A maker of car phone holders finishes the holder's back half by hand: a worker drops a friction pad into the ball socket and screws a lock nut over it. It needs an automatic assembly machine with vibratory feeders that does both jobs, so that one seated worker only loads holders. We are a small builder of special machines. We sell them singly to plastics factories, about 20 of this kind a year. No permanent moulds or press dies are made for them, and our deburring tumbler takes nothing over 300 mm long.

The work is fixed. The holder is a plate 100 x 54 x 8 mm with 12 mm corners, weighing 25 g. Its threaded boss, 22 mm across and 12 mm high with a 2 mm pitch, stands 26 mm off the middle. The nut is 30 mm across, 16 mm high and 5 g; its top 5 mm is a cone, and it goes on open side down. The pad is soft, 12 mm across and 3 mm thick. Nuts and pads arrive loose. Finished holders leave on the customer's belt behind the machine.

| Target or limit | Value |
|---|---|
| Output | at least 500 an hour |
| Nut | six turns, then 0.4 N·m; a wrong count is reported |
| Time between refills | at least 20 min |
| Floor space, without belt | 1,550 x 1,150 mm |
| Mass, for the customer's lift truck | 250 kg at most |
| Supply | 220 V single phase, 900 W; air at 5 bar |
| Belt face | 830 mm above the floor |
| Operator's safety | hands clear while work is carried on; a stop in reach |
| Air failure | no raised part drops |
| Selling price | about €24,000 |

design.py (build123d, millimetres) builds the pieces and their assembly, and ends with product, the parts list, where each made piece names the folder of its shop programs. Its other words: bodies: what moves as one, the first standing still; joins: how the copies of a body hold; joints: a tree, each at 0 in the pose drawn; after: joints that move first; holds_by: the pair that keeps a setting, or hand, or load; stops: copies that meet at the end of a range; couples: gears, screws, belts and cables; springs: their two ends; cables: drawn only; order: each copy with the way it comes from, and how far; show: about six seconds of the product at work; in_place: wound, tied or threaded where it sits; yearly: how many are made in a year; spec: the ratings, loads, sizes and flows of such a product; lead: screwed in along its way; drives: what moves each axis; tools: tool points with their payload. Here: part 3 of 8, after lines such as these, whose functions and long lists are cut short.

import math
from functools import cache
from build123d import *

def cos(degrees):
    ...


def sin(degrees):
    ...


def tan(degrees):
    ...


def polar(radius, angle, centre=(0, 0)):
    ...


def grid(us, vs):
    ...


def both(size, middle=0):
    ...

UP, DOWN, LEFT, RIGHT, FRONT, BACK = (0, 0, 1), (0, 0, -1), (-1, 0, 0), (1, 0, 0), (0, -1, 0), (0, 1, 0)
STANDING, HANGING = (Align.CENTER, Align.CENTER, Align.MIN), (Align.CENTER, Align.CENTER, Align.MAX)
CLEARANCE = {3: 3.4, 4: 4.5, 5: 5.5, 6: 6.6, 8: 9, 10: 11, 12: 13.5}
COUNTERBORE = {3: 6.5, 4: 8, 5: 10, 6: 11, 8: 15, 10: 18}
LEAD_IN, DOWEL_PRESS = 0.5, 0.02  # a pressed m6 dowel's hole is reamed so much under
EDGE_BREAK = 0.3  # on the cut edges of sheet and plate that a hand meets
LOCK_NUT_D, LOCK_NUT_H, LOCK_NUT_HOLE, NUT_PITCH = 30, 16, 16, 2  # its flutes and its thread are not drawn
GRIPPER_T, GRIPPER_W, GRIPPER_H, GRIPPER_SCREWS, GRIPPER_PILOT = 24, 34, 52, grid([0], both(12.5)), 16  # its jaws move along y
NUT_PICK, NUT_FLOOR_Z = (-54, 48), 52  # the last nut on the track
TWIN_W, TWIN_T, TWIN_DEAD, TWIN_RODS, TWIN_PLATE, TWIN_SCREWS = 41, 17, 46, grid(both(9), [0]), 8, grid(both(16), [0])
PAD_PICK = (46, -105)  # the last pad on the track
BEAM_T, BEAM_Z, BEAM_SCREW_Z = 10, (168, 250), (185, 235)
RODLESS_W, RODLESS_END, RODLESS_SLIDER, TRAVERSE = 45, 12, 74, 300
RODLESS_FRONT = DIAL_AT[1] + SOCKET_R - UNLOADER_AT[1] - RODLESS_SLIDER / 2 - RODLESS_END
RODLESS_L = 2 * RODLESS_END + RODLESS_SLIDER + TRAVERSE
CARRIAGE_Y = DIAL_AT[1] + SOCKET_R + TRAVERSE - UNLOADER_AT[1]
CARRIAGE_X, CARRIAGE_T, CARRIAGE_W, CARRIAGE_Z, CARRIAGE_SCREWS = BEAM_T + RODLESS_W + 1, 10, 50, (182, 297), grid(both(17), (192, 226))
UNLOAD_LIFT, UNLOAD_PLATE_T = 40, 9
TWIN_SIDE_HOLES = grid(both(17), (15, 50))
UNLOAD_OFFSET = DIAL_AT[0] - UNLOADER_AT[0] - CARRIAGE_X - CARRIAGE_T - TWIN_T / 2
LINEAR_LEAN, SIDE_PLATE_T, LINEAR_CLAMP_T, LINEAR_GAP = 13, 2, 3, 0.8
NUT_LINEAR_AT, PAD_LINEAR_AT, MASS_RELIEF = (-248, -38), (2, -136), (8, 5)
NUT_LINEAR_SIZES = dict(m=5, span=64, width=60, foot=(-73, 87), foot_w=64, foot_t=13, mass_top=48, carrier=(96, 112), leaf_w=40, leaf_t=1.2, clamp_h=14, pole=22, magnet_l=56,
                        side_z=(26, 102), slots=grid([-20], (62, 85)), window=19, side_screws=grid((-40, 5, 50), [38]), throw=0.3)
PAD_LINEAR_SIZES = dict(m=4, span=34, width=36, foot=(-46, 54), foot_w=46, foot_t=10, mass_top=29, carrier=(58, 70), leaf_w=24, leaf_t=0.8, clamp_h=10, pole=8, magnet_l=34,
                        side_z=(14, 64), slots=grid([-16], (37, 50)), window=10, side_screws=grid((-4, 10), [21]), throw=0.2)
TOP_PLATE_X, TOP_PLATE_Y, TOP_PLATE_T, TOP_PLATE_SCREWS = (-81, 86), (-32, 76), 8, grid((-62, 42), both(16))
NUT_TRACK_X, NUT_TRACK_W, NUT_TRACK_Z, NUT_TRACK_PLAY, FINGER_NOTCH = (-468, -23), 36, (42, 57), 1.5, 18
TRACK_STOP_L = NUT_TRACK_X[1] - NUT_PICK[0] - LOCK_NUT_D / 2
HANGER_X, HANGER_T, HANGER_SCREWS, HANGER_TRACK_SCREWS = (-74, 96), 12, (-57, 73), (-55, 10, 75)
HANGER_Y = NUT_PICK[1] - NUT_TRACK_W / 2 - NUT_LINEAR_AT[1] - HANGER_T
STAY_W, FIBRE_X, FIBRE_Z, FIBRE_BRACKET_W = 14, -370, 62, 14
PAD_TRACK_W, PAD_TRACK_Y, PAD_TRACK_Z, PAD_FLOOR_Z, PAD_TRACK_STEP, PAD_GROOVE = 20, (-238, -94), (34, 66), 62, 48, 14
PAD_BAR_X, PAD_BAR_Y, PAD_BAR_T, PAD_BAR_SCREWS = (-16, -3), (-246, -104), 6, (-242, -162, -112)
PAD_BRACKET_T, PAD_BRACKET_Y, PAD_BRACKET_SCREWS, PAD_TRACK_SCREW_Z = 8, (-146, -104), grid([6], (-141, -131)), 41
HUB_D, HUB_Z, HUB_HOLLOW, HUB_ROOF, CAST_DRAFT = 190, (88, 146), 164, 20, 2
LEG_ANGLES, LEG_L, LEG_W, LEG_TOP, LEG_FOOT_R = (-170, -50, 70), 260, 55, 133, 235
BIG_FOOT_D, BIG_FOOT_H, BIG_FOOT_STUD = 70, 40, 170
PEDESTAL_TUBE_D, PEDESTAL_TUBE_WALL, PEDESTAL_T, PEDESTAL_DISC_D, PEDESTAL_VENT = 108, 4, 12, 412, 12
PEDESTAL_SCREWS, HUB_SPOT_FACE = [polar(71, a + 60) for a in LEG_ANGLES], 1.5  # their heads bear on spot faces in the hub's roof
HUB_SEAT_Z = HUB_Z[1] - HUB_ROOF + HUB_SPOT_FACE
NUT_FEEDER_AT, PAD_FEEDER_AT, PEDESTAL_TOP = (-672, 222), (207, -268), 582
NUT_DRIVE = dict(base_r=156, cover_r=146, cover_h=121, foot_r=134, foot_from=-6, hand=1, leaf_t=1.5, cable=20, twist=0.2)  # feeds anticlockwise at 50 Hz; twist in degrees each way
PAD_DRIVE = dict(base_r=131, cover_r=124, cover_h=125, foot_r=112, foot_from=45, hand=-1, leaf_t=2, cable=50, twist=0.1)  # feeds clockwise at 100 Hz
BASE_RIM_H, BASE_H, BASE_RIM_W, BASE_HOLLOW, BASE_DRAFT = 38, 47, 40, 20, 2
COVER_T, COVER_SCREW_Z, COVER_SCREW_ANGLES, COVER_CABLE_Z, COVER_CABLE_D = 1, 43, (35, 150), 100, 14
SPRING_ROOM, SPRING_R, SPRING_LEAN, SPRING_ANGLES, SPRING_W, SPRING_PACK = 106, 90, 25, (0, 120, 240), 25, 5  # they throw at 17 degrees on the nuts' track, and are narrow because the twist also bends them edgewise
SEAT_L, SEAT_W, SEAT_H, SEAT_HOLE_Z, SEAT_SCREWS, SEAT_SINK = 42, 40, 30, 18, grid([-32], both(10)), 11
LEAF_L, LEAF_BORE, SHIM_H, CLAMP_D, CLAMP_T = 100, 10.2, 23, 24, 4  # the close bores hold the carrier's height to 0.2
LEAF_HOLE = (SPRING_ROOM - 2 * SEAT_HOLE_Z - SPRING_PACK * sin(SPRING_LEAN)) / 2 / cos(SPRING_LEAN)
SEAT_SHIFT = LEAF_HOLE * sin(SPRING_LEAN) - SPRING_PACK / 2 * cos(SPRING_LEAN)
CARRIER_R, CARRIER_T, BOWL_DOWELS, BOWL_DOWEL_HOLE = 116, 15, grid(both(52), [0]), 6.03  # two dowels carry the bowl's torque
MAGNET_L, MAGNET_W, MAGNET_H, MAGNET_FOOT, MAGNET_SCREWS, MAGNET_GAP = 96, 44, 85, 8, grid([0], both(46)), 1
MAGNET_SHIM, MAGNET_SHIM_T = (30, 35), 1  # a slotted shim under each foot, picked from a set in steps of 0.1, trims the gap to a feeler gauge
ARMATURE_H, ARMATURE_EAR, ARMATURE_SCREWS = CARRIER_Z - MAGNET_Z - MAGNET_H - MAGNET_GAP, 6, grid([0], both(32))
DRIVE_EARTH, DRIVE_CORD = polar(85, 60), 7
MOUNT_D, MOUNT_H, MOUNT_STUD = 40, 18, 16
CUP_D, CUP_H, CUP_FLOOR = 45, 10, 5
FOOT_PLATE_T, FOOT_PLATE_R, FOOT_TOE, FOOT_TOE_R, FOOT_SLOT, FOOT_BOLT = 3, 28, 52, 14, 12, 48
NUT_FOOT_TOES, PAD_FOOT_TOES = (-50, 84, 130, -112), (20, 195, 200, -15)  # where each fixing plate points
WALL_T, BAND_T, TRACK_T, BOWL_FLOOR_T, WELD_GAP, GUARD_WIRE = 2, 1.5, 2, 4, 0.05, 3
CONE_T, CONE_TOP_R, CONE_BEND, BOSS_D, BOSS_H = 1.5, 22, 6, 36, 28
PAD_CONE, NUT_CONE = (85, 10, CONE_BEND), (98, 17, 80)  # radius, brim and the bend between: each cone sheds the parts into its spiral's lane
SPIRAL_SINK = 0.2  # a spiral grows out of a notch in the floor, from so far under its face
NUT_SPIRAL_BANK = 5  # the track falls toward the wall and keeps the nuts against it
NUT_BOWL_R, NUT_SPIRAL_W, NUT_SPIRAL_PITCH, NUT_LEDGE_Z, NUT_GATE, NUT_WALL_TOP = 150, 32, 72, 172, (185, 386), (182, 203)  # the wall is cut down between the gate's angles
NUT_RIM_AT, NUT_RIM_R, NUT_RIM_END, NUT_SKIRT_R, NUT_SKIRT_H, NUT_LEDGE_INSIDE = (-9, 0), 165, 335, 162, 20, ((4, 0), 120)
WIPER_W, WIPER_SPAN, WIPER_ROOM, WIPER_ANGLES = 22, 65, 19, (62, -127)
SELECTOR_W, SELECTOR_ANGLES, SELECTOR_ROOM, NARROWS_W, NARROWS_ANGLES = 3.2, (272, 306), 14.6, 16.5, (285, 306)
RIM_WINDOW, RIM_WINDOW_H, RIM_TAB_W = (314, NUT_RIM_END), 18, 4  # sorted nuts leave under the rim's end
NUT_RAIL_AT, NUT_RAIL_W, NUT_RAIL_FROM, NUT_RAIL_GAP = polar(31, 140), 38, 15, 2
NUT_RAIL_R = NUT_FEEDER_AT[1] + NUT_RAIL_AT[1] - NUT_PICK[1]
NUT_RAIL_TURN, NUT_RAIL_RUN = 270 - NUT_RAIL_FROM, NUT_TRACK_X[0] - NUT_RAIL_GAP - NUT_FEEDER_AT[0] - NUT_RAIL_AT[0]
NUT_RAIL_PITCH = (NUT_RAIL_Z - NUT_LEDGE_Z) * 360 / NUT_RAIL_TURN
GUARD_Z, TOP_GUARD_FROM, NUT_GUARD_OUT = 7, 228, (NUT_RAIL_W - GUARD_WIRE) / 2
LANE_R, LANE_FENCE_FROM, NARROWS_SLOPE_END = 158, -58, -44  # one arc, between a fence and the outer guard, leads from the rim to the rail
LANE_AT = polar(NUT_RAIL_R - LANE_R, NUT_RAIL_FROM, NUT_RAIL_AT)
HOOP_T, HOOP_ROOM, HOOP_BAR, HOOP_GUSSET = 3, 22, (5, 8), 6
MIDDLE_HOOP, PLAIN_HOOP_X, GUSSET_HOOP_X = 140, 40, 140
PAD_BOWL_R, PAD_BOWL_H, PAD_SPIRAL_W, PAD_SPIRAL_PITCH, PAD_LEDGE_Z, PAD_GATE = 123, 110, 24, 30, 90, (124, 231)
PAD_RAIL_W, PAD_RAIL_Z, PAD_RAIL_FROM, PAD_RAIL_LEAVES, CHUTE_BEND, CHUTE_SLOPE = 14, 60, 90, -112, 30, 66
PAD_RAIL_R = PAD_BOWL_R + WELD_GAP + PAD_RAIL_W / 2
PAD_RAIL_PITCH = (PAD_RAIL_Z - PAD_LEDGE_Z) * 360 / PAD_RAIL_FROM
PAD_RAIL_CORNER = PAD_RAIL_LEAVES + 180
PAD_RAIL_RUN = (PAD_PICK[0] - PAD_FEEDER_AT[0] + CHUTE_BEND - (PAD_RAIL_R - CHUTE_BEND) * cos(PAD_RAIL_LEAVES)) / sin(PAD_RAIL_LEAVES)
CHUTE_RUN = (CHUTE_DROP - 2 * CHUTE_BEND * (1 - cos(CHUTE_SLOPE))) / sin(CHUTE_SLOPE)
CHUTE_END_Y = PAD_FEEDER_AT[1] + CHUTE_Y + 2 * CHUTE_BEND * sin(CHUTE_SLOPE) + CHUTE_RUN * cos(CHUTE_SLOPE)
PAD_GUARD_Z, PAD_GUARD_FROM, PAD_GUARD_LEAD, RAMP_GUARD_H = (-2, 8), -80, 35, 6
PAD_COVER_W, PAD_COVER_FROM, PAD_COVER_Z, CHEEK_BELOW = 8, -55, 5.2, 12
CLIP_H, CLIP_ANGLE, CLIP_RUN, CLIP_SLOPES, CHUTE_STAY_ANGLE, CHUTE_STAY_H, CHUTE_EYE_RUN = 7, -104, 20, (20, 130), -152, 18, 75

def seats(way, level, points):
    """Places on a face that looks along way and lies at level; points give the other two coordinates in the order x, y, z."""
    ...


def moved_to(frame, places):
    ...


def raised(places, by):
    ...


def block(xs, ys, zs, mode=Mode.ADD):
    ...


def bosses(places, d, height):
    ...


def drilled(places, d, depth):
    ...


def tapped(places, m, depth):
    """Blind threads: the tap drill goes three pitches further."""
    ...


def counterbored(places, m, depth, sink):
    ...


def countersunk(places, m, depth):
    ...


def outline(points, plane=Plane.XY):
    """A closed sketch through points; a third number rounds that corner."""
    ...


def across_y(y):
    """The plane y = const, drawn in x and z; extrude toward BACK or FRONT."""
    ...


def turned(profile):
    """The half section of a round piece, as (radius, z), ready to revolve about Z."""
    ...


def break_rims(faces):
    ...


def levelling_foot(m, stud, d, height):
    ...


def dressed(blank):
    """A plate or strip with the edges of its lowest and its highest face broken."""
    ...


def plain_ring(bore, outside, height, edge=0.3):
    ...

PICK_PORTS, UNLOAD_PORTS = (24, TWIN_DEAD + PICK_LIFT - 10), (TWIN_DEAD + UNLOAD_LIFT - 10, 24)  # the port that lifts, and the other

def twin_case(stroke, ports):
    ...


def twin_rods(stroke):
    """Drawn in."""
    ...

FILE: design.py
RODLESS_SCREWS = grid((RODLESS_FRONT + RODLESS_END / 2, RODLESS_FRONT + RODLESS_L - RODLESS_END / 2), both(26, sum(BEAM_Z) / 2))
RODLESS_BARS = [(BEAM_T + RODLESS_W / 2 + x, sum(BEAM_Z) / 2 + z, d) for x, z, d in ((0, 29, 12), (0, 0, 17), (0, -29, 12))]
RODLESS_TAPS = seats(LEFT, BEAM_T, RODLESS_SCREWS)
RODLESS_PORTS = seats(FRONT, RODLESS_FRONT, grid([BEAM_T + RODLESS_W / 2], (204, 176)))
SLIDER_TAPS = seats(RIGHT, CARRIAGE_X, [(CARRIAGE_Y + y, z) for y, z in CARRIAGE_SCREWS])


@cache
def make_unloader_beam():
    with BuildPart() as beam:
        block((0, BEAM_T), (RODLESS_FRONT, RODLESS_FRONT + RODLESS_L), BEAM_Z)
        counterbored(seats(LEFT, 0, RODLESS_SCREWS), 5, BEAM_T, 5)
        drilled(seats(LEFT, 0, grid([0], BEAM_SCREW_Z)), 6, BEAM_T)
    return beam.part


@cache
def make_rodless_frame():
    back = RODLESS_FRONT + RODLESS_L
    with BuildPart() as frame:
        for ys in ((RODLESS_FRONT, RODLESS_FRONT + RODLESS_END), (back - RODLESS_END, back)):
            block((BEAM_T, BEAM_T + RODLESS_W), ys, BEAM_Z)
        for x, z, d in RODLESS_BARS:
            bosses(seats(BACK, RODLESS_FRONT, [(x, z)]), d, RODLESS_L)
        heads = seats(FRONT, RODLESS_FRONT, grid((BEAM_T + 16, BEAM_T + 34), [BEAM_Z[1] - 12]))
        bosses(heads, 10, 3)  # stroke adjusters
        drilled(raised(heads, 3), 5, 3)
        drilled(RODLESS_TAPS, 5, 12)
        drilled(RODLESS_PORTS, 5, 6)
    return frame.part


@cache
def make_rodless_slider():
    with BuildPart() as slider:
        block((BEAM_T + 2, CARRIAGE_X), both(RODLESS_SLIDER / 2, CARRIAGE_Y), (BEAM_Z[0] + 1, BEAM_Z[1] - 1))
        for x, z, d in RODLESS_BARS:
            drilled(seats(BACK, CARRIAGE_Y + RODLESS_SLIDER / 2, [(x, z)]), d + 0.06, RODLESS_SLIDER)
        drilled(SLIDER_TAPS, 5, 10)
    return slider.part


@cache
def make_carriage_plate():
    with BuildPart() as plate:
        block((0, CARRIAGE_T), both(CARRIAGE_W / 2), CARRIAGE_Z)
        counterbored(seats(RIGHT, CARRIAGE_T, CARRIAGE_SCREWS), 5, CARRIAGE_T, 6)
        drilled(seats(RIGHT, CARRIAGE_T, [(y, CARRIAGE_Z[1] - z) for y, z in TWIN_SIDE_HOLES]), 3, CARRIAGE_T)
    return plate.part


@cache
def make_unload_cylinder_case():
    return twin_case(UNLOAD_LIFT, UNLOAD_PORTS)


@cache
def make_unload_cylinder_rods():
    return twin_rods(UNLOAD_LIFT)


UNLOAD_PLATE_SCREWS = seats(DOWN, 0, [(-UNLOAD_OFFSET, x) for x, _ in TWIN_SCREWS])


@cache
def make_gripper_plate():
    """Drawn about the gripper's axis; the fitting on top feeds the gripper's port."""
    with BuildPart() as plate:
        block((1 - UNLOAD_OFFSET - TWIN_T / 2, GRIPPER_T / 2), both(22), (0, UNLOAD_PLATE_T))
        fillet(plate.edges().filter_by(Axis.Z), 3)
        bosses([Pos(0, 0, -2)], GRIPPER_PILOT - 0.04, 2)
        counterbored(UNLOAD_PLATE_SCREWS, 4, UNLOAD_PLATE_T, 4.5)
        counterbored(seats(UP, UNLOAD_PLATE_T, GRIPPER_SCREWS), 4, UNLOAD_PLATE_T, 4.5)
        drilled([Pos(0, 0, UNLOAD_PLATE_T)], 5, UNLOAD_PLATE_T + 2)
    return plate.part


def leaning(size, side, z):
    """Where a leaf's inner face lies at height z; side is 1 at the front of the feed."""
    return side * size["span"] - (z - (size["foot_t"] + size["carrier"][1]) / 2) * tan(LINEAR_LEAN)


def leaf_heights(size):
    return (size["foot_t"] + size["mass_top"]) / 2, sum(size["carrier"]) / 2


def leaf_face(size, side, upper):
    """On the end of the counter-mass or the carrier, looking out; its y axis runs along the leaf."""
    z = leaf_heights(size)[upper]
    return Plane((leaning(size, side, z), 0, z), x_dir=(0, side, 0), z_dir=(side * cos(LINEAR_LEAN), 0, side * sin(LINEAR_LEAN))).location


def leaf_screws(size, upper):
    return [leaf_face(size, side, upper) * Pos(u, 0, 0) for side in (-1, 1) for u in both(size["leaf_w"] / 4)]


def linear_bolts(size):
    return seats(UP, size["foot_t"], grid((size["foot"][0] + 6, size["foot"][1] - 6), both(size["foot_w"] / 2 - 5.5)))


def mass_screws(size):
    return grid(both(size["span"] * 0.5, leaning(size, 0, size["foot_t"]) - 2), [0])


def armature_screws(size):
    return grid([size["pole"] + LINEAR_GAP + size["m"] + 1], both(size["width"] / 4 - 3))


def sides(size, points, out=0):
    return [p for side in (-1, 1) for p in seats((0, side, 0), side * (size["width"] / 2 + out), points)]


def sloped_block(size, zs, width):
    extrude(outline([(leaning(size, side, z), z) for side, z in ((-1, zs[0]), (1, zs[0]), (1, zs[1]), (-1, zs[1]))], Plane.XZ), width / 2, both=True)


def linear_foot(size, stay=()):
    with BuildPart() as foot:
        block(size["foot"], both(size["foot_w"] / 2), (0, size["foot_t"]))
        drilled(linear_bolts(size), CLEARANCE[size["m"]], size["foot_t"])
        drilled(seats(UP, size["foot_t"], mass_screws(size)), size["m"], size["foot_t"])
        if stay:
            tapped(stay, size["m"], 10)
    return foot.part


def linear_mass(size):
    m, height = size["m"], size["mass_top"] - size["foot_t"]
    with BuildPart() as mass:
        sloped_block(size, (size["foot_t"], size["mass_top"]), size["width"])
        counterbored(seats(UP, size["mass_top"], mass_screws(size)), m, height, m + 2)
        tapped(leaf_screws(size, 0) + sides(size, size["side_screws"]), m, 2 * m)
    return mass.part


def linear_carrier(size, top_screws):
    m, (low, top) = size["m"], size["carrier"]
    with BuildPart() as carrier:
        sloped_block(size, size["carrier"], size["width"] - 3)
        counterbored(seats(UP, top, armature_screws(size)), m, top - low, m)
        tapped(leaf_screws(size, 1), m, 2 * m - 0.5)
        drilled(seats(UP, top, top_screws), m, top - low)
    return carrier.part


def leaf_pitch(size):
    return (leaf_heights(size)[1] - leaf_heights(size)[0]) / cos(LINEAR_LEAN)


def linear_strip(size, ends, thickness):
    """A leaf with a pair of holes at each of ends, or its clamp."""
    with BuildPart() as strip:
        with BuildSketch():
            with Locations((0, (ends[0] + ends[-1]) / 2)):
                RectangleRounded(size["leaf_w"], ends[-1] - ends[0] + size["clamp_h"], 1.5)
            with Locations(*grid(both(size["leaf_w"] / 4), ends)):
                Circle(CLEARANCE[size["m"]] / 2, mode=Mode.SUBTRACT)
        extrude(amount=thickness)
    return strip.part


def linear_side_plate(size):
    low, top = size["side_z"]
    shape = outline([(leaning(size, side, z) - side * 1.5, z, 3) for side, z in ((-1, low), (1, low), (1, top), (-1, top))])
    with BuildPart() as plate:
        with BuildSketch():
            add(shape)
            with Locations(*size["slots"]):
                SlotCenterToCenter(size["window"] * 0.8, CLEARANCE[size["m"]], mode=Mode.SUBTRACT)
            with Locations(*size["side_screws"]):
                Circle(CLEARANCE[size["m"]] / 2, mode=Mode.SUBTRACT)
            with Locations((size["pole"], (size["mass_top"] + size["carrier"][0]) / 2 + 2)):
                Circle(size["window"] / 2, mode=Mode.SUBTRACT)
        extrude(amount=SIDE_PLATE_T)
    return plate.part


def linear_magnet(size):
    zs, back = (size["mass_top"] + 2, size["carrier"][0] - 2), size["pole"] - size["magnet_l"]
    with BuildPart() as magnet:
        block((back, size["slots"][0][0] + 6), both(size["width"] / 2), zs)
        block((back, size["pole"] - 3), both(size["width"] / 2 - 4), zs)  # potted coil
        block((back, size["pole"]), both(size["width"] / 3), (zs[0] + 3, zs[1] - 3))
        drilled(sides(size, size["slots"]), size["m"], 10)
    return magnet.part


def armature_taps(size):
    return seats(UP, size["carrier"][0], armature_screws(size))


def linear_armature(size):
    face = size["pole"] + LINEAR_GAP
    with BuildPart() as armature:
        block((face, face + 2 * size["m"] + 4), both(size["width"] / 3), (size["mass_top"] + 5, size["carrier"][0]))
        drilled(armature_taps(size), size["m"], 12)
    return armature.part


STAY_HOLES = grid([NUT_LINEAR_SIZES["side_screws"][0][0]], (NUT_LINEAR_SIZES["foot_t"] / 2, NUT_LINEAR_SIZES["side_screws"][0][1]))
STAY_FOOT_SEAT = seats(FRONT, -NUT_LINEAR_SIZES["foot_w"] / 2, STAY_HOLES[:1])


@cache
def make_nut_linear_foot():
    return linear_foot(NUT_LINEAR_SIZES, STAY_FOOT_SEAT)


@cache
def make_nut_linear_mass():
    """It stands on a narrower plinth."""
    size = NUT_LINEAR_SIZES
    with BuildPart() as mass:
        add(linear_mass(size))
        for side in (-1, 1):
            block(size["foot"], both(MASS_RELIEF[0], side * size["width"] / 2), (0, size["foot_t"] + MASS_RELIEF[1]), Mode.SUBTRACT)
    return mass.part

@cache
def make_nut_linear_carrier():
    return linear_carrier(NUT_LINEAR_SIZES, TOP_PLATE_SCREWS)


@cache
def make_nut_linear_leaf():
    return linear_strip(NUT_LINEAR_SIZES, (0, leaf_pitch(NUT_LINEAR_SIZES)), NUT_LINEAR_SIZES["leaf_t"])


@cache
def make_nut_linear_clamp():
    return linear_strip(NUT_LINEAR_SIZES, (0,), LINEAR_CLAMP_T)


@cache
def make_nut_linear_side():
    return linear_side_plate(NUT_LINEAR_SIZES)


@cache
def make_nut_linear_magnet():
    return linear_magnet(NUT_LINEAR_SIZES)


@cache
def make_nut_linear_armature():
    return linear_armature(NUT_LINEAR_SIZES)


def tab(width, holes, t):
    """A strip with round corners through holes, given as (diameter, (u, v))."""
    (u, low), top = holes[0][1], holes[-1][1][1]
    with BuildPart() as strip:
        with BuildSketch():
            with Locations((u, (low + top) / 2)):
                RectangleRounded(width, top - low + 11, 2)
            for d, point in holes:
                with Locations(point):
                    Circle(d / 2, mode=Mode.SUBTRACT)
        extrude(amount=t)
    return strip.part


@cache
def make_linear_stay():
    return tab(STAY_W, [(CLEARANCE[5], p) for p in STAY_HOLES], SIDE_PLATE_T)


HANGER_TOP_SCREWS = grid(HANGER_SCREWS, [HANGER_Y + HANGER_T / 2])
TRACK_SCREW_Z = (NUT_TRACK_Z[0] + NUT_FLOOR_Z) / 2


@cache
def make_top_plate():
    with BuildPart() as plate:
        block(TOP_PLATE_X, TOP_PLATE_Y, (0, TOP_PLATE_T))
        with BuildSketch():
            with Locations(*TOP_PLATE_SCREWS):
                SlotCenterToCenter(8, CLEARANCE[5], 90)
            with Locations(*[(x - 4, y) for x, y in HANGER_TOP_SCREWS]):
                SlotCenterToCenter(16, CLEARANCE[5])
        extrude(amount=TOP_PLATE_T, mode=Mode.SUBTRACT)
    return plate.part


@cache
def make_track_hanger():
    top = NUT_LINEAR_SIZES["carrier"][1]
    with BuildPart() as hanger:
        block(HANGER_X, (HANGER_Y, HANGER_Y + HANGER_T), (NUT_TRACK_Z[0] - 2, top))
        tapped(seats(UP, top, HANGER_TOP_SCREWS), 5, 13)
        counterbored(seats(FRONT, HANGER_Y, grid(HANGER_TRACK_SCREWS, [TRACK_SCREW_Z])), 4, HANGER_T, 5)
    return hanger.part


FIBRE_SEATS = [p for side in (-1, 1) for p in seats((0, side, 0), side * NUT_TRACK_W / 2, [(FIBRE_X, TRACK_SCREW_Z)])]
NUT_EYE = seats(DOWN, NUT_TRACK_Z[0], [(NUT_PICK[0] - 13, 0)])[0]  # it looks up at the last nut's rim
TRACK_STOP_X = NUT_TRACK_X[1] - TRACK_STOP_L / 2


@cache
def make_nut_track():
    """Drawn about its middle line."""
    with BuildPart() as track:
        block(NUT_TRACK_X, both(NUT_TRACK_W / 2), NUT_TRACK_Z)
        block(NUT_TRACK_X, both((LOCK_NUT_D + NUT_TRACK_PLAY) / 2), (NUT_FLOOR_Z, NUT_TRACK_Z[1]), Mode.SUBTRACT)
        block(both(FINGER_NOTCH / 2, NUT_PICK[0]), both(NUT_TRACK_W), (NUT_FLOOR_Z, NUT_TRACK_Z[1]), Mode.SUBTRACT)
        tapped(seats(FRONT, -NUT_TRACK_W / 2, [(NUT_LINEAR_AT[0] + x, TRACK_SCREW_Z) for x in HANGER_TRACK_SCREWS]) + FIBRE_SEATS, 4, 10)
        drilled(seats(UP, NUT_FLOOR_Z, [(TRACK_STOP_X, 0)]), 5, NUT_FLOOR_Z - NUT_TRACK_Z[0])
        drilled([NUT_EYE], 4, NUT_FLOOR_Z - NUT_TRACK_Z[0])
    return track.part


@cache
def make_track_stop():
    with BuildPart() as stop:
        Box(TRACK_STOP_L, LOCK_NUT_D + NUT_TRACK_PLAY - 0.1, 8, align=STANDING)
        Hole(CLEARANCE[5] / 2)
    return stop.part


@cache
def make_fibre_bracket():
    return tab(FIBRE_BRACKET_W, [(CLEARANCE[4], (0, 0)), (4, (0, FIBRE_Z - TRACK_SCREW_Z))], SIDE_PLATE_T)


def fibre_tip(thread):
    with BuildPart() as head:
        Cylinder(2, thread, align=HANGING)
        with BuildSketch():
            RegularPolygon(3.5, 6, major_radius=False)
        extrude(amount=3)
        Cylinder(2, 12, align=STANDING)
    return head.part


@cache
def make_reflex_fibre():
    return fibre_tip(8)


@cache
def make_fibre_head():
    return fibre_tip(SIDE_PLATE_T)


def along_pad_feed(points):
    """Table coordinates as the pad feeder's own."""
    return [(y - PAD_LINEAR_AT[1], PAD_LINEAR_AT[0] - x) for x, y in points]


PAD_BAR_HOLES = grid([sum(PAD_BAR_X) / 2], PAD_BAR_SCREWS)
PAD_CARRIER_TOP = PAD_LINEAR_SIZES["carrier"][1]
PAD_TRACK_LEFT = PAD_PICK[0] - PAD_TRACK_W / 2
PAD_TRACK_SIDE_SCREWS = grid((PAD_BRACKET_Y[0] + 8, PAD_BRACKET_Y[1] - 8), [PAD_TRACK_STEP + 4])


@cache
def make_pad_linear_foot():
    return linear_foot(PAD_LINEAR_SIZES)


@cache
def make_pad_linear_mass():
    return linear_mass(PAD_LINEAR_SIZES)


@cache
def make_pad_linear_carrier():
    return linear_carrier(PAD_LINEAR_SIZES, along_pad_feed(PAD_BAR_HOLES[1:] + PAD_BRACKET_SCREWS))


@cache
def make_pad_linear_leaf():
    return linear_strip(PAD_LINEAR_SIZES, (0, leaf_pitch(PAD_LINEAR_SIZES)), PAD_LINEAR_SIZES["leaf_t"])


@cache
def make_pad_linear_clamp():
    return linear_strip(PAD_LINEAR_SIZES, (0,), LINEAR_CLAMP_T)


@cache
def make_pad_linear_side():
    return linear_side_plate(PAD_LINEAR_SIZES)


@cache
def make_pad_linear_magnet():
    return linear_magnet(PAD_LINEAR_SIZES)


@cache
def make_pad_linear_armature():
    return linear_armature(PAD_LINEAR_SIZES)


@cache
def make_pad_top_bar():
    with BuildPart() as bar:
        block(PAD_BAR_X, PAD_BAR_Y, (0, PAD_BAR_T))
        drilled(seats(UP, PAD_BAR_T, PAD_BAR_HOLES), CLEARANCE[4], PAD_BAR_T)
    return bar.part


@cache
def make_pad_rear_bracket():
    left, leg, top = PAD_BAR_X[1] + 1, PAD_TRACK_LEFT - 10, PAD_CARRIER_TOP + PAD_BRACKET_T
    with BuildPart() as bracket:
        extrude(outline([(left, PAD_CARRIER_TOP), (leg, PAD_CARRIER_TOP, 5.5), (leg, PAD_TRACK_STEP - 3), (PAD_TRACK_LEFT, PAD_TRACK_STEP - 3), (PAD_TRACK_LEFT, top), (left, top)], across_y(PAD_BRACKET_Y[0])),
                PAD_BRACKET_Y[1] - PAD_BRACKET_Y[0], dir=BACK)
        drilled(seats(UP, top, PAD_BRACKET_SCREWS), CLEARANCE[4], PAD_BRACKET_T)
        drilled(seats(RIGHT, PAD_TRACK_LEFT, PAD_TRACK_SIDE_SCREWS), 4, 10)
    return bracket.part


@cache
def make_pad_front_bracket():
    left, right, top = PAD_BAR_X[0] - 1, PAD_TRACK_LEFT + PAD_TRACK_W + 2, PAD_CARRIER_TOP
    with BuildPart() as bracket:
        extrude(outline([(left, top), (left, top - 13), (13, top - 13, 3.5), (13, 40), (PAD_TRACK_LEFT, 22, 6), (PAD_TRACK_LEFT, 4), (right, 4), (right, 60), (27, 60, 3.5), (27, top)], across_y(PAD_TRACK_Y[0])),
                PAD_BRACKET_T, dir=FRONT)
        drilled(seats(UP, top, PAD_BAR_HOLES[:1]), 4, 13)
        counterbored(seats(FRONT, PAD_TRACK_Y[0] - PAD_BRACKET_T, [(PAD_PICK[0], PAD_TRACK_SCREW_Z)]), 5, PAD_BRACKET_T, 4)
    return bracket.part


@cache
def make_pad_track():
    """Its entry is cut down to pass under the chute."""
    xs, entry = both(PAD_TRACK_W / 2, PAD_PICK[0]), CHUTE_END_Y + 1.5
    with BuildPart() as track:
        block(xs, PAD_TRACK_Y, PAD_TRACK_Z)
        block(xs, (PAD_TRACK_Y[0], entry), (PAD_TRACK_STEP, PAD_TRACK_Z[1]), Mode.SUBTRACT)
        block(both(PAD_GROOVE / 2, PAD_PICK[0]), (entry, PAD_PICK[1]), (PAD_FLOOR_Z, PAD_TRACK_Z[1]), Mode.SUBTRACT)
        drilled([Pos(*PAD_PICK, PAD_TRACK_Z[1])], PAD_GROOVE, PAD_TRACK_Z[1] - PAD_FLOOR_Z)
        tapped(seats(FRONT, PAD_TRACK_Y[0], [(PAD_PICK[0], PAD_TRACK_SCREW_Z)]), 5, 13)
        counterbored(seats(RIGHT, xs[1], PAD_TRACK_SIDE_SCREWS), 4, PAD_TRACK_W, 8)
    return track.part


def tripod_hollow():
    roof = HUB_Z[1] - HUB_ROOF
    return [(0, roof), (HUB_HOLLOW / 2 - (roof - HUB_Z[0]) * tan(CAST_DRAFT), roof, 4), (HUB_HOLLOW / 2, HUB_Z[0])]


def tripod_casting(stock=0):
    """As cast: stock stands on the hub's top."""
    low, top = HUB_Z
    hub = turned([*tripod_hollow(), (HUB_D / 2 + (top - low) * tan(CAST_DRAFT), low), (HUB_D / 2 - stock * tan(CAST_DRAFT), top + stock), (0, top + stock)])
    with BuildPart() as base:
        with BuildSketch(Plane.XY.offset(low)):
            with Locations(*[Rot(0, 0, a) * Pos((LEG_L + HUB_HOLLOW / 2 + 3) / 2, 0) for a in LEG_ANGLES]):
                RectangleRounded(LEG_L - HUB_HOLLOW / 2 - 3, LEG_W, 8)
        extrude(amount=LEG_TOP - low, taper=CAST_DRAFT)
        fillet(base.edges().group_by(Axis.Z)[-1], 3)
        revolve(hub)
        fillet([edge for edge in base.edges(Select.NEW) if abs(math.hypot(*tuple(edge.center())[:2]) - HUB_D / 2) < 4 and edge.center().Z > low + 1], 3)
    return base.part


@cache
def make_tripod():
    with BuildPart() as base:
        add(tripod_casting())
        break_rims([base.faces().sort_by(Axis.Z)[-1]])
        drilled(seats(UP, LEG_TOP, [polar(LEG_FOOT_R, a) for a in LEG_ANGLES]), 12, LEG_TOP - HUB_Z[0])
        drilled(seats(UP, HUB_Z[1], PEDESTAL_SCREWS), CLEARANCE[8], HUB_ROOF)
        drilled(seats(DOWN, HUB_Z[0], PEDESTAL_SCREWS), COUNTERBORE[8], HUB_SEAT_Z - HUB_Z[0])
    return base.part


def disc(d, t, holes):
    """holes: (diameter, points)."""
    with BuildPart() as plate:
        Cylinder(d / 2, t, align=STANDING)
        for size, points in holes:
            drilled(seats(UP, t, points), size, t)
    return plate.part


def tube(d, wall, length):
    with BuildPart() as length_of_tube:
        Cylinder(d / 2, length, align=STANDING)
        Hole(d / 2 - wall)
    return length_of_tube.part


@cache
def make_pedestal_flange():
    return disc(HUB_D - 2, PEDESTAL_T, [(8, PEDESTAL_SCREWS), (PEDESTAL_VENT, [(0, 0)])])


@cache
def make_pedestal_tube():
    return tube(PEDESTAL_TUBE_D, PEDESTAL_TUBE_WALL, PEDESTAL_TOP - HUB_Z[1] - 2 * PEDESTAL_T)


@cache
def make_pedestal_disc():
    return dressed(disc(PEDESTAL_DISC_D, PEDESTAL_T, [(8, [tuple(place.position)[:2] for place in foot_bolts(NUT_DRIVE, NUT_FOOT_TOES)])]))


@cache
def make_pedestal_foot():
    return levelling_foot(12, BIG_FOOT_STUD, BIG_FOOT_D, BIG_FOOT_H)


def lower_seats(drive):
    """Where the spring seats stand on the base. A seat's x axis points to its leaf, the way of the feed."""
    return [Rot(0, 0, a) * Pos(SPRING_R, 0, BASE_H) * Rot(0, 0, 90 * drive["hand"]) * Pos(SEAT_SHIFT, 0, 0) for a in SPRING_ANGLES]


def upper_seats(drive):
    return [seat * Pos(-2 * SEAT_SHIFT, 0, SPRING_ROOM) * Rot(0, 180, 0) for seat in lower_seats(drive)]


def seat_screws(places):
    return [seat * Pos(x, y, 0) for seat in places for x, y in SEAT_SCREWS]


SEAT_FACE = Pos(0, 0, SEAT_HOLE_Z) * Rot(0, 90 - SPRING_LEAN, 0)


def spring_faces(places, off=0):
    return [seat * SEAT_FACE * Pos(0, 0, off) for seat in places]


def drive_feet(drive):
    return [Pos(*polar(drive["foot_r"], drive["foot_from"] + 90 * k)) for k in range(4)]


def cover_screws(drive, inset=0):
    return [Rot(0, 0, a) * Pos(drive["cover_r"] - inset, 0, COVER_SCREW_Z) * Rot(0, 90, 0) for a in COVER_SCREW_ANGLES]


def base_profile(drive):
    r, spigot, hollow = drive["base_r"], drive["cover_r"] - COVER_T - 0.1, drive["base_r"] - BASE_RIM_W
    return [(0, BASE_HOLLOW), (hollow - BASE_HOLLOW * tan(4 * BASE_DRAFT), BASE_HOLLOW, 6), (hollow, 0), (r - 1.5, 0), (r, 1.5), (r, BASE_RIM_H - 1.5), (r - 1.5, BASE_RIM_H),
            (spigot, BASE_RIM_H), (spigot, BASE_H - 1), (spigot - 1, BASE_H), (0, BASE_H)]


def drive_base(drive):
    with BuildPart() as base:
        revolve(turned(base_profile(drive)))
        tapped(seat_screws(lower_seats(drive)) + seats(UP, BASE_H, MAGNET_SCREWS), 8, 15)
        tapped([foot * Rot(180, 0, 0) for foot in drive_feet(drive)], 8, MOUNT_STUD + 2)
        tapped(cover_screws(drive, COVER_T) + seats(UP, BASE_H, [DRIVE_EARTH]), 4, 9)
    return base.part


@cache
def make_nut_drive_base():
    return drive_base(NUT_DRIVE)


@cache
def make_pad_drive_base():
    return drive_base(PAD_DRIVE)


def drive_cover(drive):
    with BuildPart() as cover:
        Cylinder(drive["cover_r"], drive["cover_h"], align=STANDING)
        Hole(drive["cover_r"] - COVER_T)
        break_rims(cover.faces().filter_by(Axis.Z))
        drilled(moved_to(Pos(0, 0, -BASE_RIM_H), cover_screws(drive, -1)), CLEARANCE[4], 4)
        drilled(moved_to(Pos(0, 0, -BASE_RIM_H), [cable_entry(drive) * Pos(0, 0, 1)]), COVER_CABLE_D, 4)
    return cover.part


def cable_entry(drive):
    return Rot(0, 0, drive["cable"]) * Pos(drive["cover_r"], 0, COVER_CABLE_Z) * Rot(0, 90, 0)


@cache
def make_cover_grommet():
    """A strain relief: it snaps into the cover and pinches the cord."""
    r, under, bore = COVER_CABLE_D / 2, -COVER_T - 0.4, DRIVE_CORD / 2
    with BuildPart() as grommet:
        revolve(turned([(r - 1.2, under - 3), (r - 0.3, under - 3), (r + 0.4, under), (r - 0.1, under), (r - 0.1, 0), (r + 2.5, 0), (r + 2.5, 8, 1.5), (bore, 8), (bore, 4), (r - 1.2, 4)]))
        with Locations((0, 0, 3)), PolarLocations(r, 6):
            Box(8, 1, 8, align=HANGING, mode=Mode.SUBTRACT)
    return grommet.part


@cache
def make_nut_drive_cover():
    return drive_cover(NUT_DRIVE)


@cache
def make_pad_drive_cover():
    return drive_cover(PAD_DRIVE)


@cache
def make_spring_seat():
    toe, top = (tan(SPRING_LEAN) * (SEAT_HOLE_Z - z) for z in (0, SEAT_H))
    with BuildPart() as seat:
        extrude(outline([(-SEAT_L, 0), (toe, 0), (top, SEAT_H), (-SEAT_L, SEAT_H)], Plane.XZ), SEAT_W / 2, both=True)
        counterbored(seats(UP, SEAT_H, SEAT_SCREWS), 8, SEAT_H, SEAT_SINK)
        tapped([SEAT_FACE], 10, 18)
    return seat.part


def bowl_leaf(thickness):
    with BuildPart() as leaf:
        with BuildSketch():
            RectangleRounded(LEAF_L, SPRING_W, 2)
            with Locations(*grid(both(LEAF_HOLE), [0])):
                Circle(LEAF_BORE / 2, mode=Mode.SUBTRACT)
        extrude(amount=thickness)
    return leaf.part


@cache
def make_nut_bowl_leaf():
    return bowl_leaf(NUT_DRIVE["leaf_t"])


@cache
def make_pad_bowl_leaf():
    return bowl_leaf(PAD_DRIVE["leaf_t"])


def leaf_spacer(thickness):
    with BuildPart() as spacer:
        with BuildSketch():
            RectangleRounded(SHIM_H, SPRING_W, 2)
            Circle(CLEARANCE[10] / 2, mode=Mode.SUBTRACT)
        extrude(amount=thickness)
    return spacer.part


@cache
def make_thick_shim():
    return leaf_spacer(SPRING_PACK - 2 * NUT_DRIVE["leaf_t"])


@cache
def make_thin_shim():
    return leaf_spacer(SPRING_PACK - 2 * PAD_DRIVE["leaf_t"])


@cache
def make_leaf_clamp():
    return plain_ring(CLEARANCE[10], CLAMP_D, CLAMP_T)


@cache
def make_bowl_carrier():
    """Drawn for the anticlockwise drive; the clockwise one takes it upside down."""
    holes = [tuple(place.position)[:2] for place in seat_screws(upper_seats(NUT_DRIVE))]
    with BuildPart() as carrier:
        Cylinder(CARRIER_R, CARRIER_T, align=STANDING)
        drilled(seats(UP, CARRIER_T, holes + ARMATURE_SCREWS), 8, CARRIER_T)
        drilled([Pos(0, 0, CARRIER_T)], 10, CARRIER_T)
        drilled(seats(UP, CARRIER_T, BOWL_DOWELS), 6 - DOWEL_PRESS, CARRIER_T)
    return carrier.part


@cache
def make_bowl_magnet():
    with BuildPart() as magnet:
        block(both(MAGNET_L / 2), both(MAGNET_W / 2), (0, MAGNET_H))  # laminated E core
        block(both(14), both(55), (0, MAGNET_FOOT))
        for side in (-1, 1):
            block((16 * side, 32 * side), both(MAGNET_W), (30, MAGNET_H), Mode.SUBTRACT)
        with BuildSketch(Plane.XY.offset(30)):
            RectangleRounded(66, 72, 12)
        extrude(amount=MAGNET_H - 36)  # potted coil
        drilled(seats(UP, MAGNET_FOOT, MAGNET_SCREWS), CLEARANCE[8], MAGNET_FOOT)
    return magnet.part


@cache
def make_magnet_shim():
    with BuildPart() as shim:
        with BuildSketch():
            RectangleRounded(*MAGNET_SHIM, 3)
            with Locations((0, -MAGNET_SHIM[1] / 2)):
                SlotCenterToCenter(MAGNET_SHIM[1], CLEARANCE[8], 90, mode=Mode.SUBTRACT)
        extrude(amount=MAGNET_SHIM_T)
    return shim.part


def magnet_shims():
    return [Rot(0, 0, a) * Pos(*MAGNET_SCREWS[1], BASE_H) for a in (0, 180)]


@cache
def make_bowl_armature():
    with BuildPart() as armature:
        block(both(MAGNET_L / 2), both(MAGNET_W / 2), (-ARMATURE_H, 0))
        block(both(14), both(41), (-ARMATURE_EAR, 0))
        drilled(seats(UP, 0, ARMATURE_SCREWS), CLEARANCE[8], ARMATURE_EAR)
    return armature.part


@cache
def make_rubber_mount():
    with BuildPart() as mount:
        Cylinder(MOUNT_D / 2, MOUNT_H, align=HANGING)
        Cylinder(4, MOUNT_STUD, align=STANDING)
        drilled(seats(DOWN, -MOUNT_H, [(0, 0)]), 6, 9)
    return mount.part


@cache
def make_foot_cup():
    r, bore = CUP_D / 2, MOUNT_D / 2 + 0.25
    with BuildPart() as cup:
        revolve(turned([(0, 0), (r - LEAD_IN, 0), (r, LEAD_IN), (r, CUP_H - LEAD_IN), (r - LEAD_IN, CUP_H), (bore + LEAD_IN, CUP_H), (bore, CUP_H - LEAD_IN), (bore, CUP_FLOOR), (0, CUP_FLOOR)]))
        countersunk(seats(DOWN, 0, [(0, 0)]), 6, CUP_FLOOR)
    return cup.part


@cache
def make_foot_plate():
    slope = math.degrees(math.acos((FOOT_PLATE_R - FOOT_TOE_R) / FOOT_TOE))
    with BuildPart() as plate:
        with BuildSketch():
            Circle(FOOT_PLATE_R)
            with Locations((FOOT_TOE, 0)):
                Circle(FOOT_TOE_R)
            Polygon(polar(FOOT_PLATE_R, -slope), polar(FOOT_TOE_R, -slope, (FOOT_TOE, 0)), polar(FOOT_TOE_R, slope, (FOOT_TOE, 0)), polar(FOOT_PLATE_R, slope), align=None)
            Circle(CUP_D / 2 + 0.1, mode=Mode.SUBTRACT)
            with Locations((FOOT_BOLT - 2, 0)):
                SlotCenterToCenter(FOOT_SLOT, CLEARANCE[8], mode=Mode.SUBTRACT)
        extrude(amount=FOOT_PLATE_T)
    return plate.part


def foot_plates(drive, toes):
    """On the face that the drive stands on."""
    return [foot * Rot(0, 0, toe) for foot, toe in zip(drive_feet(drive), toes)]


def foot_bolts(drive, toes):
    return [plate * Pos(FOOT_BOLT, 0, 0) for plate in foot_plates(drive, toes)]


def sector(r, angles, centre=(0, 0)):
    with BuildSketch() as pie:
        with BuildLine():
            arc = CenterArc(centre, r, angles[0], angles[1] - angles[0])
            Polyline(arc @ 1, centre, arc @ 0)
        make_face()
    return pie.sketch


def cut_sector(r, angles, zs):
    extrude(Pos(0, 0, zs[0]) * sector(r, angles), zs[1] - zs[0], dir=UP, mode=Mode.SUBTRACT)


def band(r, angles, height):
    """A strip rolled to the outside radius r."""
    with BuildPart() as strip:
        extrude(sector(r, angles), height, dir=UP)
        Hole(r - BAND_T)
    return strip.part


def bends(start, moves):
    """Each move of a bent bar with the place where it begins: x ahead, y to the left, z up. Moves: ("feed", length), ("turn", angle to the left, radius, pitch), ("tip", angle upward, radius)."""
    for kind, size, *more in moves:
        yield start, kind, size, more
        hand = math.copysign(1, size)
        if kind == "feed":
            start = start * Pos(size, 0, 0)
        elif kind == "turn":
            start = start * Pos(0, hand * more[0], more[1] * abs(size) / 360) * Rot(0, 0, size) * Pos(0, -hand * more[0], 0)
        else:
            start = start * Pos(0, 0, hand * more[0]) * Rot(0, -size, 0) * Pos(0, 0, -hand * more[0])
    yield start, "end", 0, []


def path_end(start, moves):
    return list(bends(start, moves))[-1][0]


def on_circle(centre, r, angle, z, hand):
    """On a circle, heading round it."""
    return Pos(*centre, z) * Rot(0, 0, angle) * Pos(r, 0, 0) * Rot(0, 0, 90 * hand)


def bent_bar(section, start, moves):
    """section: (width, height) of a flat bar, with its bank if it has one, or (diameter,) of a wire."""
    with BuildPart() as bar:
        for place, kind, size, more in bends(start, moves):
            hand, here = math.copysign(1, size), Plane(place)
            with BuildSketch(Plane(here.origin, x_dir=here.y_dir, z_dir=here.x_dir), mode=Mode.PRIVATE) as end:
                Rectangle(*section) if len(section) > 1 else Circle(section[0] / 2)
            if kind == "feed":
                extrude(end.sketch, size, dir=here.x_dir)
            elif kind == "turn" and more[1]:
                rise = more[1] * abs(size) / 360
                coil = Edge.make_helix(abs(more[1]), abs(rise), more[0], lefthand=hand * rise < 0)
                sweep(end.sketch, Plane(here.origin + here.y_dir * hand * more[0], x_dir=here.y_dir * -hand, z_dir=here.z_dir * math.copysign(1, rise)).location * coil, is_frenet=True)
            elif kind == "turn":
                revolve(end.sketch, Axis(here.origin + here.y_dir * hand * more[0], here.z_dir * hand), abs(size))
            elif kind == "tip":
                revolve(end.sketch, Axis(here.origin + here.z_dir * hand * more[0], here.y_dir * -hand), abs(size))
    return bar.part


def spiral_turn(width, pitch, top, bank):
    return (top - BOWL_FLOOR_T + SPIRAL_SINK + width * sin(bank)) * 360 / pitch


def spiral(r, width, pitch, top, end, hand, bank=0):
    """It rises out of the bowl's floor until its outer edge has the height top, at the angle end."""
    turn, middle = hand * spiral_turn(width, pitch, top, bank), r - WALL_T - WELD_GAP - width / 2
    start = on_circle((0, 0), middle, end - turn, BOWL_FLOOR_T - SPIRAL_SINK - (TRACK_T + width * sin(bank)) / 2, hand)
    return (width, TRACK_T, hand * bank), start, [("turn", turn, middle, pitch)]


def bowl_floor(r, width, pitch, top, end, hand, bank=0):
    """The spiral's first length lies in the notch; the seam round it is ground flush."""
    start, sunk = end - hand * spiral_turn(width, pitch, top, bank), (TRACK_T + SPIRAL_SINK + width * sin(bank)) * 360 / pitch
    with BuildPart() as floor:
        with BuildSketch():
            Circle(r - WALL_T - 2 * WELD_GAP)
            add(sector(r, sorted((start - hand * 0.03, start + hand * sunk))), mode=Mode.SUBTRACT)
            Circle(r - WALL_T - 2 * WELD_GAP - width)
        extrude(amount=BOWL_FLOOR_T)
        Hole(CLEARANCE[10] / 2)
        drilled(seats(UP, BOWL_FLOOR_T, BOWL_DOWELS), BOWL_DOWEL_HOLE, BOWL_FLOOR_T)  # reamed in the welded bowl
    return floor.part


def reach_of(centre, angle, other, other_r):
    """How far from centre, along angle, the other circle lies."""
    x, y = other[0] - centre[0], other[1] - centre[1]
    return x * cos(angle) + y * sin(angle) + math.sqrt(other_r ** 2 - (y * cos(angle) - x * sin(angle)) ** 2)


def beside_nut_rail(out, up):
    return on_circle(NUT_RAIL_AT, NUT_RAIL_R + out, NUT_RAIL_FROM, NUT_LEDGE_Z + up, 1), [("turn", NUT_RAIL_TURN, NUT_RAIL_R + out, NUT_RAIL_PITCH), ("feed", NUT_RAIL_RUN)]


def outer_nut_guard():
    """It begins at the edge of the rim's window."""
    r = LANE_R + NUT_GUARD_OUT
    x, y = polar(reach_of(NUT_RIM_AT, RIM_WINDOW[0] + 0.02, LANE_AT, r), RIM_WINDOW[0] + 0.02, NUT_RIM_AT)
    start = math.degrees(math.atan2(y - LANE_AT[1], x - LANE_AT[0]))
    return on_circle(LANE_AT, r, start, NUT_LEDGE_Z + GUARD_Z, 1), [("turn", NUT_RAIL_FROM - start, r, 0), *beside_nut_rail(NUT_GUARD_OUT, GUARD_Z)[1]]


def on_nut_rail(angle=270, run=0):
    """On the rail's upper face, heading with it."""
    return on_circle(NUT_RAIL_AT, NUT_RAIL_R, angle, NUT_LEDGE_Z + (angle - NUT_RAIL_FROM) * NUT_RAIL_PITCH / 360, 1) * Pos(run, 0, 0)


def top_nut_guard():
    """It keeps the nuts from riding up on each other at the foot of the slope."""
    turn, low = 270 - TOP_GUARD_FROM, 0.35  # it begins a little low, to pass under the edge of the hoop on the slope
    return on_nut_rail(TOP_GUARD_FROM) * Pos(0, 0, HOOP_ROOM - GUARD_WIRE / 2 - WELD_GAP - low), [("turn", turn, NUT_RAIL_R, NUT_RAIL_PITCH + low * 360 / turn), ("feed", PLAIN_HOOP_X + HOOP_T)]


def beside_pad_rail(out, up, angle, chute=False):
    """From angle on the level part; the rail runs clockwise."""
    moves = [("turn", PAD_RAIL_LEAVES - angle, PAD_RAIL_R + out, 0), ("feed", PAD_RAIL_RUN), ("turn", -PAD_RAIL_CORNER, CHUTE_BEND + out, 0)]
    down = [("tip", -CHUTE_SLOPE, CHUTE_BEND + up), ("feed", CHUTE_RUN), ("tip", CHUTE_SLOPE, CHUTE_BEND - up)]
    return on_circle((0, 0), PAD_RAIL_R + out, angle, PAD_RAIL_Z + up, -1), moves + down * chute


def outer_pad_guard():
    """Its straight lead-in gathers the pads that overhang the open rail."""
    start, moves = beside_pad_rail(PAD_GUARD_OUT, sum(PAD_GUARD_Z) / 2, PAD_GUARD_FROM)
    return start * Pos(-PAD_GUARD_LEAD, 0, 0), [("feed", PAD_GUARD_LEAD), *moves]


def pad_ramp(out, up):
    return on_circle((0, 0), PAD_RAIL_R + out, PAD_RAIL_FROM, PAD_LEDGE_Z + up, -1), [("turn", -PAD_RAIL_FROM, PAD_RAIL_R + out, PAD_RAIL_PITCH)]


def nut_spiral_z(angle):
    return NUT_LEDGE_Z + NUT_SPIRAL_W * sin(NUT_SPIRAL_BANK) / 2 - (NUT_GATE[0] - angle) * NUT_SPIRAL_PITCH / 360


PAD_GUARD_OUT = (PAD_RAIL_W + BAND_T) / 2 + 0.02
PAD_GUARD, CHEEK_OUT = (BAND_T, PAD_GUARD_Z[1] - PAD_GUARD_Z[0]), (PAD_RAIL_W + TRACK_T) / 2 + 0.02
NUT_SPIRAL = (NUT_BOWL_R, NUT_SPIRAL_W, NUT_SPIRAL_PITCH, NUT_LEDGE_Z, NUT_GATE[0], 1, NUT_SPIRAL_BANK)
PAD_SPIRAL = (PAD_BOWL_R, PAD_SPIRAL_W, PAD_SPIRAL_PITCH, PAD_LEDGE_Z, PAD_GATE[1], -1)

BENT = {
    "nut spiral": spiral(*NUT_SPIRAL),
    "nut rail": ((NUT_RAIL_W, TRACK_T), *beside_nut_rail(0, -TRACK_T / 2)),
    "inner nut guard": ((GUARD_WIRE,), *beside_nut_rail(-NUT_GUARD_OUT, GUARD_Z)),
    "outer nut guard": ((GUARD_WIRE,), *outer_nut_guard()),
    "top nut guard": ((GUARD_WIRE,), *top_nut_guard()),
    "pad spiral": spiral(*PAD_SPIRAL),
    "pad rail": ((PAD_RAIL_W, TRACK_T), pad_ramp(0, -TRACK_T / 2)[0], pad_ramp(0, 0)[1] + beside_pad_rail(0, -TRACK_T / 2, 0, True)[1]),
    "ramp guard": ((BAND_T, RAMP_GUARD_H), *pad_ramp(PAD_GUARD_OUT, RAMP_GUARD_H / 2 - TRACK_T)),  # it begins behind the rim's face, and leaves the lane 14 wide
    "outer pad guard": (PAD_GUARD, *outer_pad_guard()),
    "inner pad guard": (PAD_GUARD, path_end(beside_pad_rail(-PAD_GUARD_OUT, sum(PAD_GUARD_Z) / 2, PAD_RAIL_LEAVES)[0], [("feed", CLIP_RUN)]),
                        [("feed", PAD_RAIL_RUN - CLIP_RUN), ("turn", -PAD_RAIL_CORNER, CHUTE_BEND - PAD_GUARD_OUT, 0)]),
    "pad cover": ((PAD_COVER_W, BAND_T), *beside_pad_rail(0, PAD_COVER_Z + BAND_T / 2, PAD_COVER_FROM, True)),
}


@cache
def make_nut_spiral():
    return bent_bar(*BENT["nut spiral"])


def blade(r, angles, width, lead):
    """It lies along a wall of radius r, and widens over the share lead of its length."""
    start, end = angles
    full = start + lead * (end - start)
    with BuildPart() as strip:
        with BuildSketch():
            with BuildLine():
                ThreePointArc(polar(r, start), polar(r, full), polar(r, end))
                Line(polar(r, end), polar(r - width, end))
                ThreePointArc(polar(r - width, end), polar(r - width, (full + end) / 2), polar(r - width, full))
                ThreePointArc(polar(r - width, full), polar(r - (width + 1) / 2, (start + full) / 2), polar(r - 1, start))
                Line(polar(r - 1, start), polar(r, start))
            make_face()
        extrude(amount=TRACK_T)
    return strip.part


@cache
def make_nut_wiper():
    return blade(NUT_BOWL_R - WALL_T - 0.08, both(WIPER_SPAN / 2), WIPER_W, 0.8)


@cache
def make_nut_selector():
    return blade(NUT_RIM_R - BAND_T - WELD_GAP, SELECTOR_ANGLES, SELECTOR_W, 0.35)


@cache
def make_nut_rail():
    return bent_bar(*BENT["nut rail"])


@cache
def make_inner_nut_guard():
    return bent_bar(*BENT["inner nut guard"])


@cache
def make_outer_nut_guard():
    return bent_bar(*BENT["outer nut guard"])


@cache
def make_top_nut_guard():
    return bent_bar(*BENT["top nut guard"])


@cache
def make_pad_spiral():
    return bent_bar(*BENT["pad spiral"])


@cache
def make_pad_rail():
    return bent_bar(*BENT["pad rail"])


@cache
def make_ramp_guard():
    return bent_bar(*BENT["ramp guard"])


@cache
def make_outer_pad_guard():
    return bent_bar(*BENT["outer pad guard"])


@cache
def make_inner_pad_guard():
    return bent_bar(*BENT["inner pad guard"])


@cache
def make_pad_cover():
    return bent_bar(*BENT["pad cover"])


@cache
def make_nut_bowl_floor():
    return bowl_floor(*NUT_SPIRAL)


@cache
def make_pad_bowl_floor():
    return bowl_floor(*PAD_SPIRAL)


def cone(r, brim, toe):
    """Drawn as it is spun, top face down."""
    shift = CONE_T * tan(math.degrees(math.atan2(BOSS_H, r - CONE_TOP_R)) / 2)
    inside = [(CLEARANCE[10] / 2, 0), (CONE_TOP_R, 0, CONE_BEND), (r, BOSS_H, toe + CONE_T), (r + brim, BOSS_H)]
    outside = [(r + brim, BOSS_H - CONE_T), (r + shift, BOSS_H - CONE_T, toe), (CONE_TOP_R + shift, -CONE_T, CONE_BEND + CONE_T), (CLEARANCE[10] / 2, -CONE_T)]
    with BuildPart() as spun:
        revolve(turned(inside + outside))
    return spun.part


@cache
def make_bowl_cone():
    return cone(*PAD_CONE)


@cache
def make_nut_bowl_cone():
    return cone(*NUT_CONE)


@cache
def make_bowl_boss():
    return plain_ring(CLEARANCE[10], BOSS_D, BOSS_H, LEAD_IN)


def break_wall_edges(wall, r, top):
    """Both edges of a bowl's lip, which lies at top or above, and the outer edge of its foot."""
    long_edges = [edge for edge in wall.edges() if edge.geom_type != GeomType.LINE and edge.length > 2 * WALL_T]
    lip = [edge for edge in long_edges if (edge @ 0.5).Z > top - 1]
    foot = [edge for edge in long_edges if (edge @ 0.5).Z < 1 and edge.radius > r - WALL_T / 2]
    chamfer(lip + foot, EDGE_BREAK)


@cache
def make_nut_bowl_wall():
    low, top, span = *NUT_WALL_TOP, 360 + NUT_GATE[0] - NUT_GATE[1]
    rise, middle = (top - low) / span, NUT_BOWL_R - WALL_T / 2
    above = bent_bar((10, 40), on_circle((0, 0), middle, NUT_GATE[1] - 5, low + 20 - 5 * rise, 1), [("turn", span + 10, middle, 360 * rise)])
    with BuildPart() as wall:
        add(tube(2 * NUT_BOWL_R, WALL_T, top + 1))
        cut_sector(2 * NUT_BOWL_R, NUT_GATE, (NUT_LEDGE_Z - TRACK_T, top + 1))
        add(above, mode=Mode.SUBTRACT)
        break_wall_edges(wall, NUT_BOWL_R, low)
    return wall.part
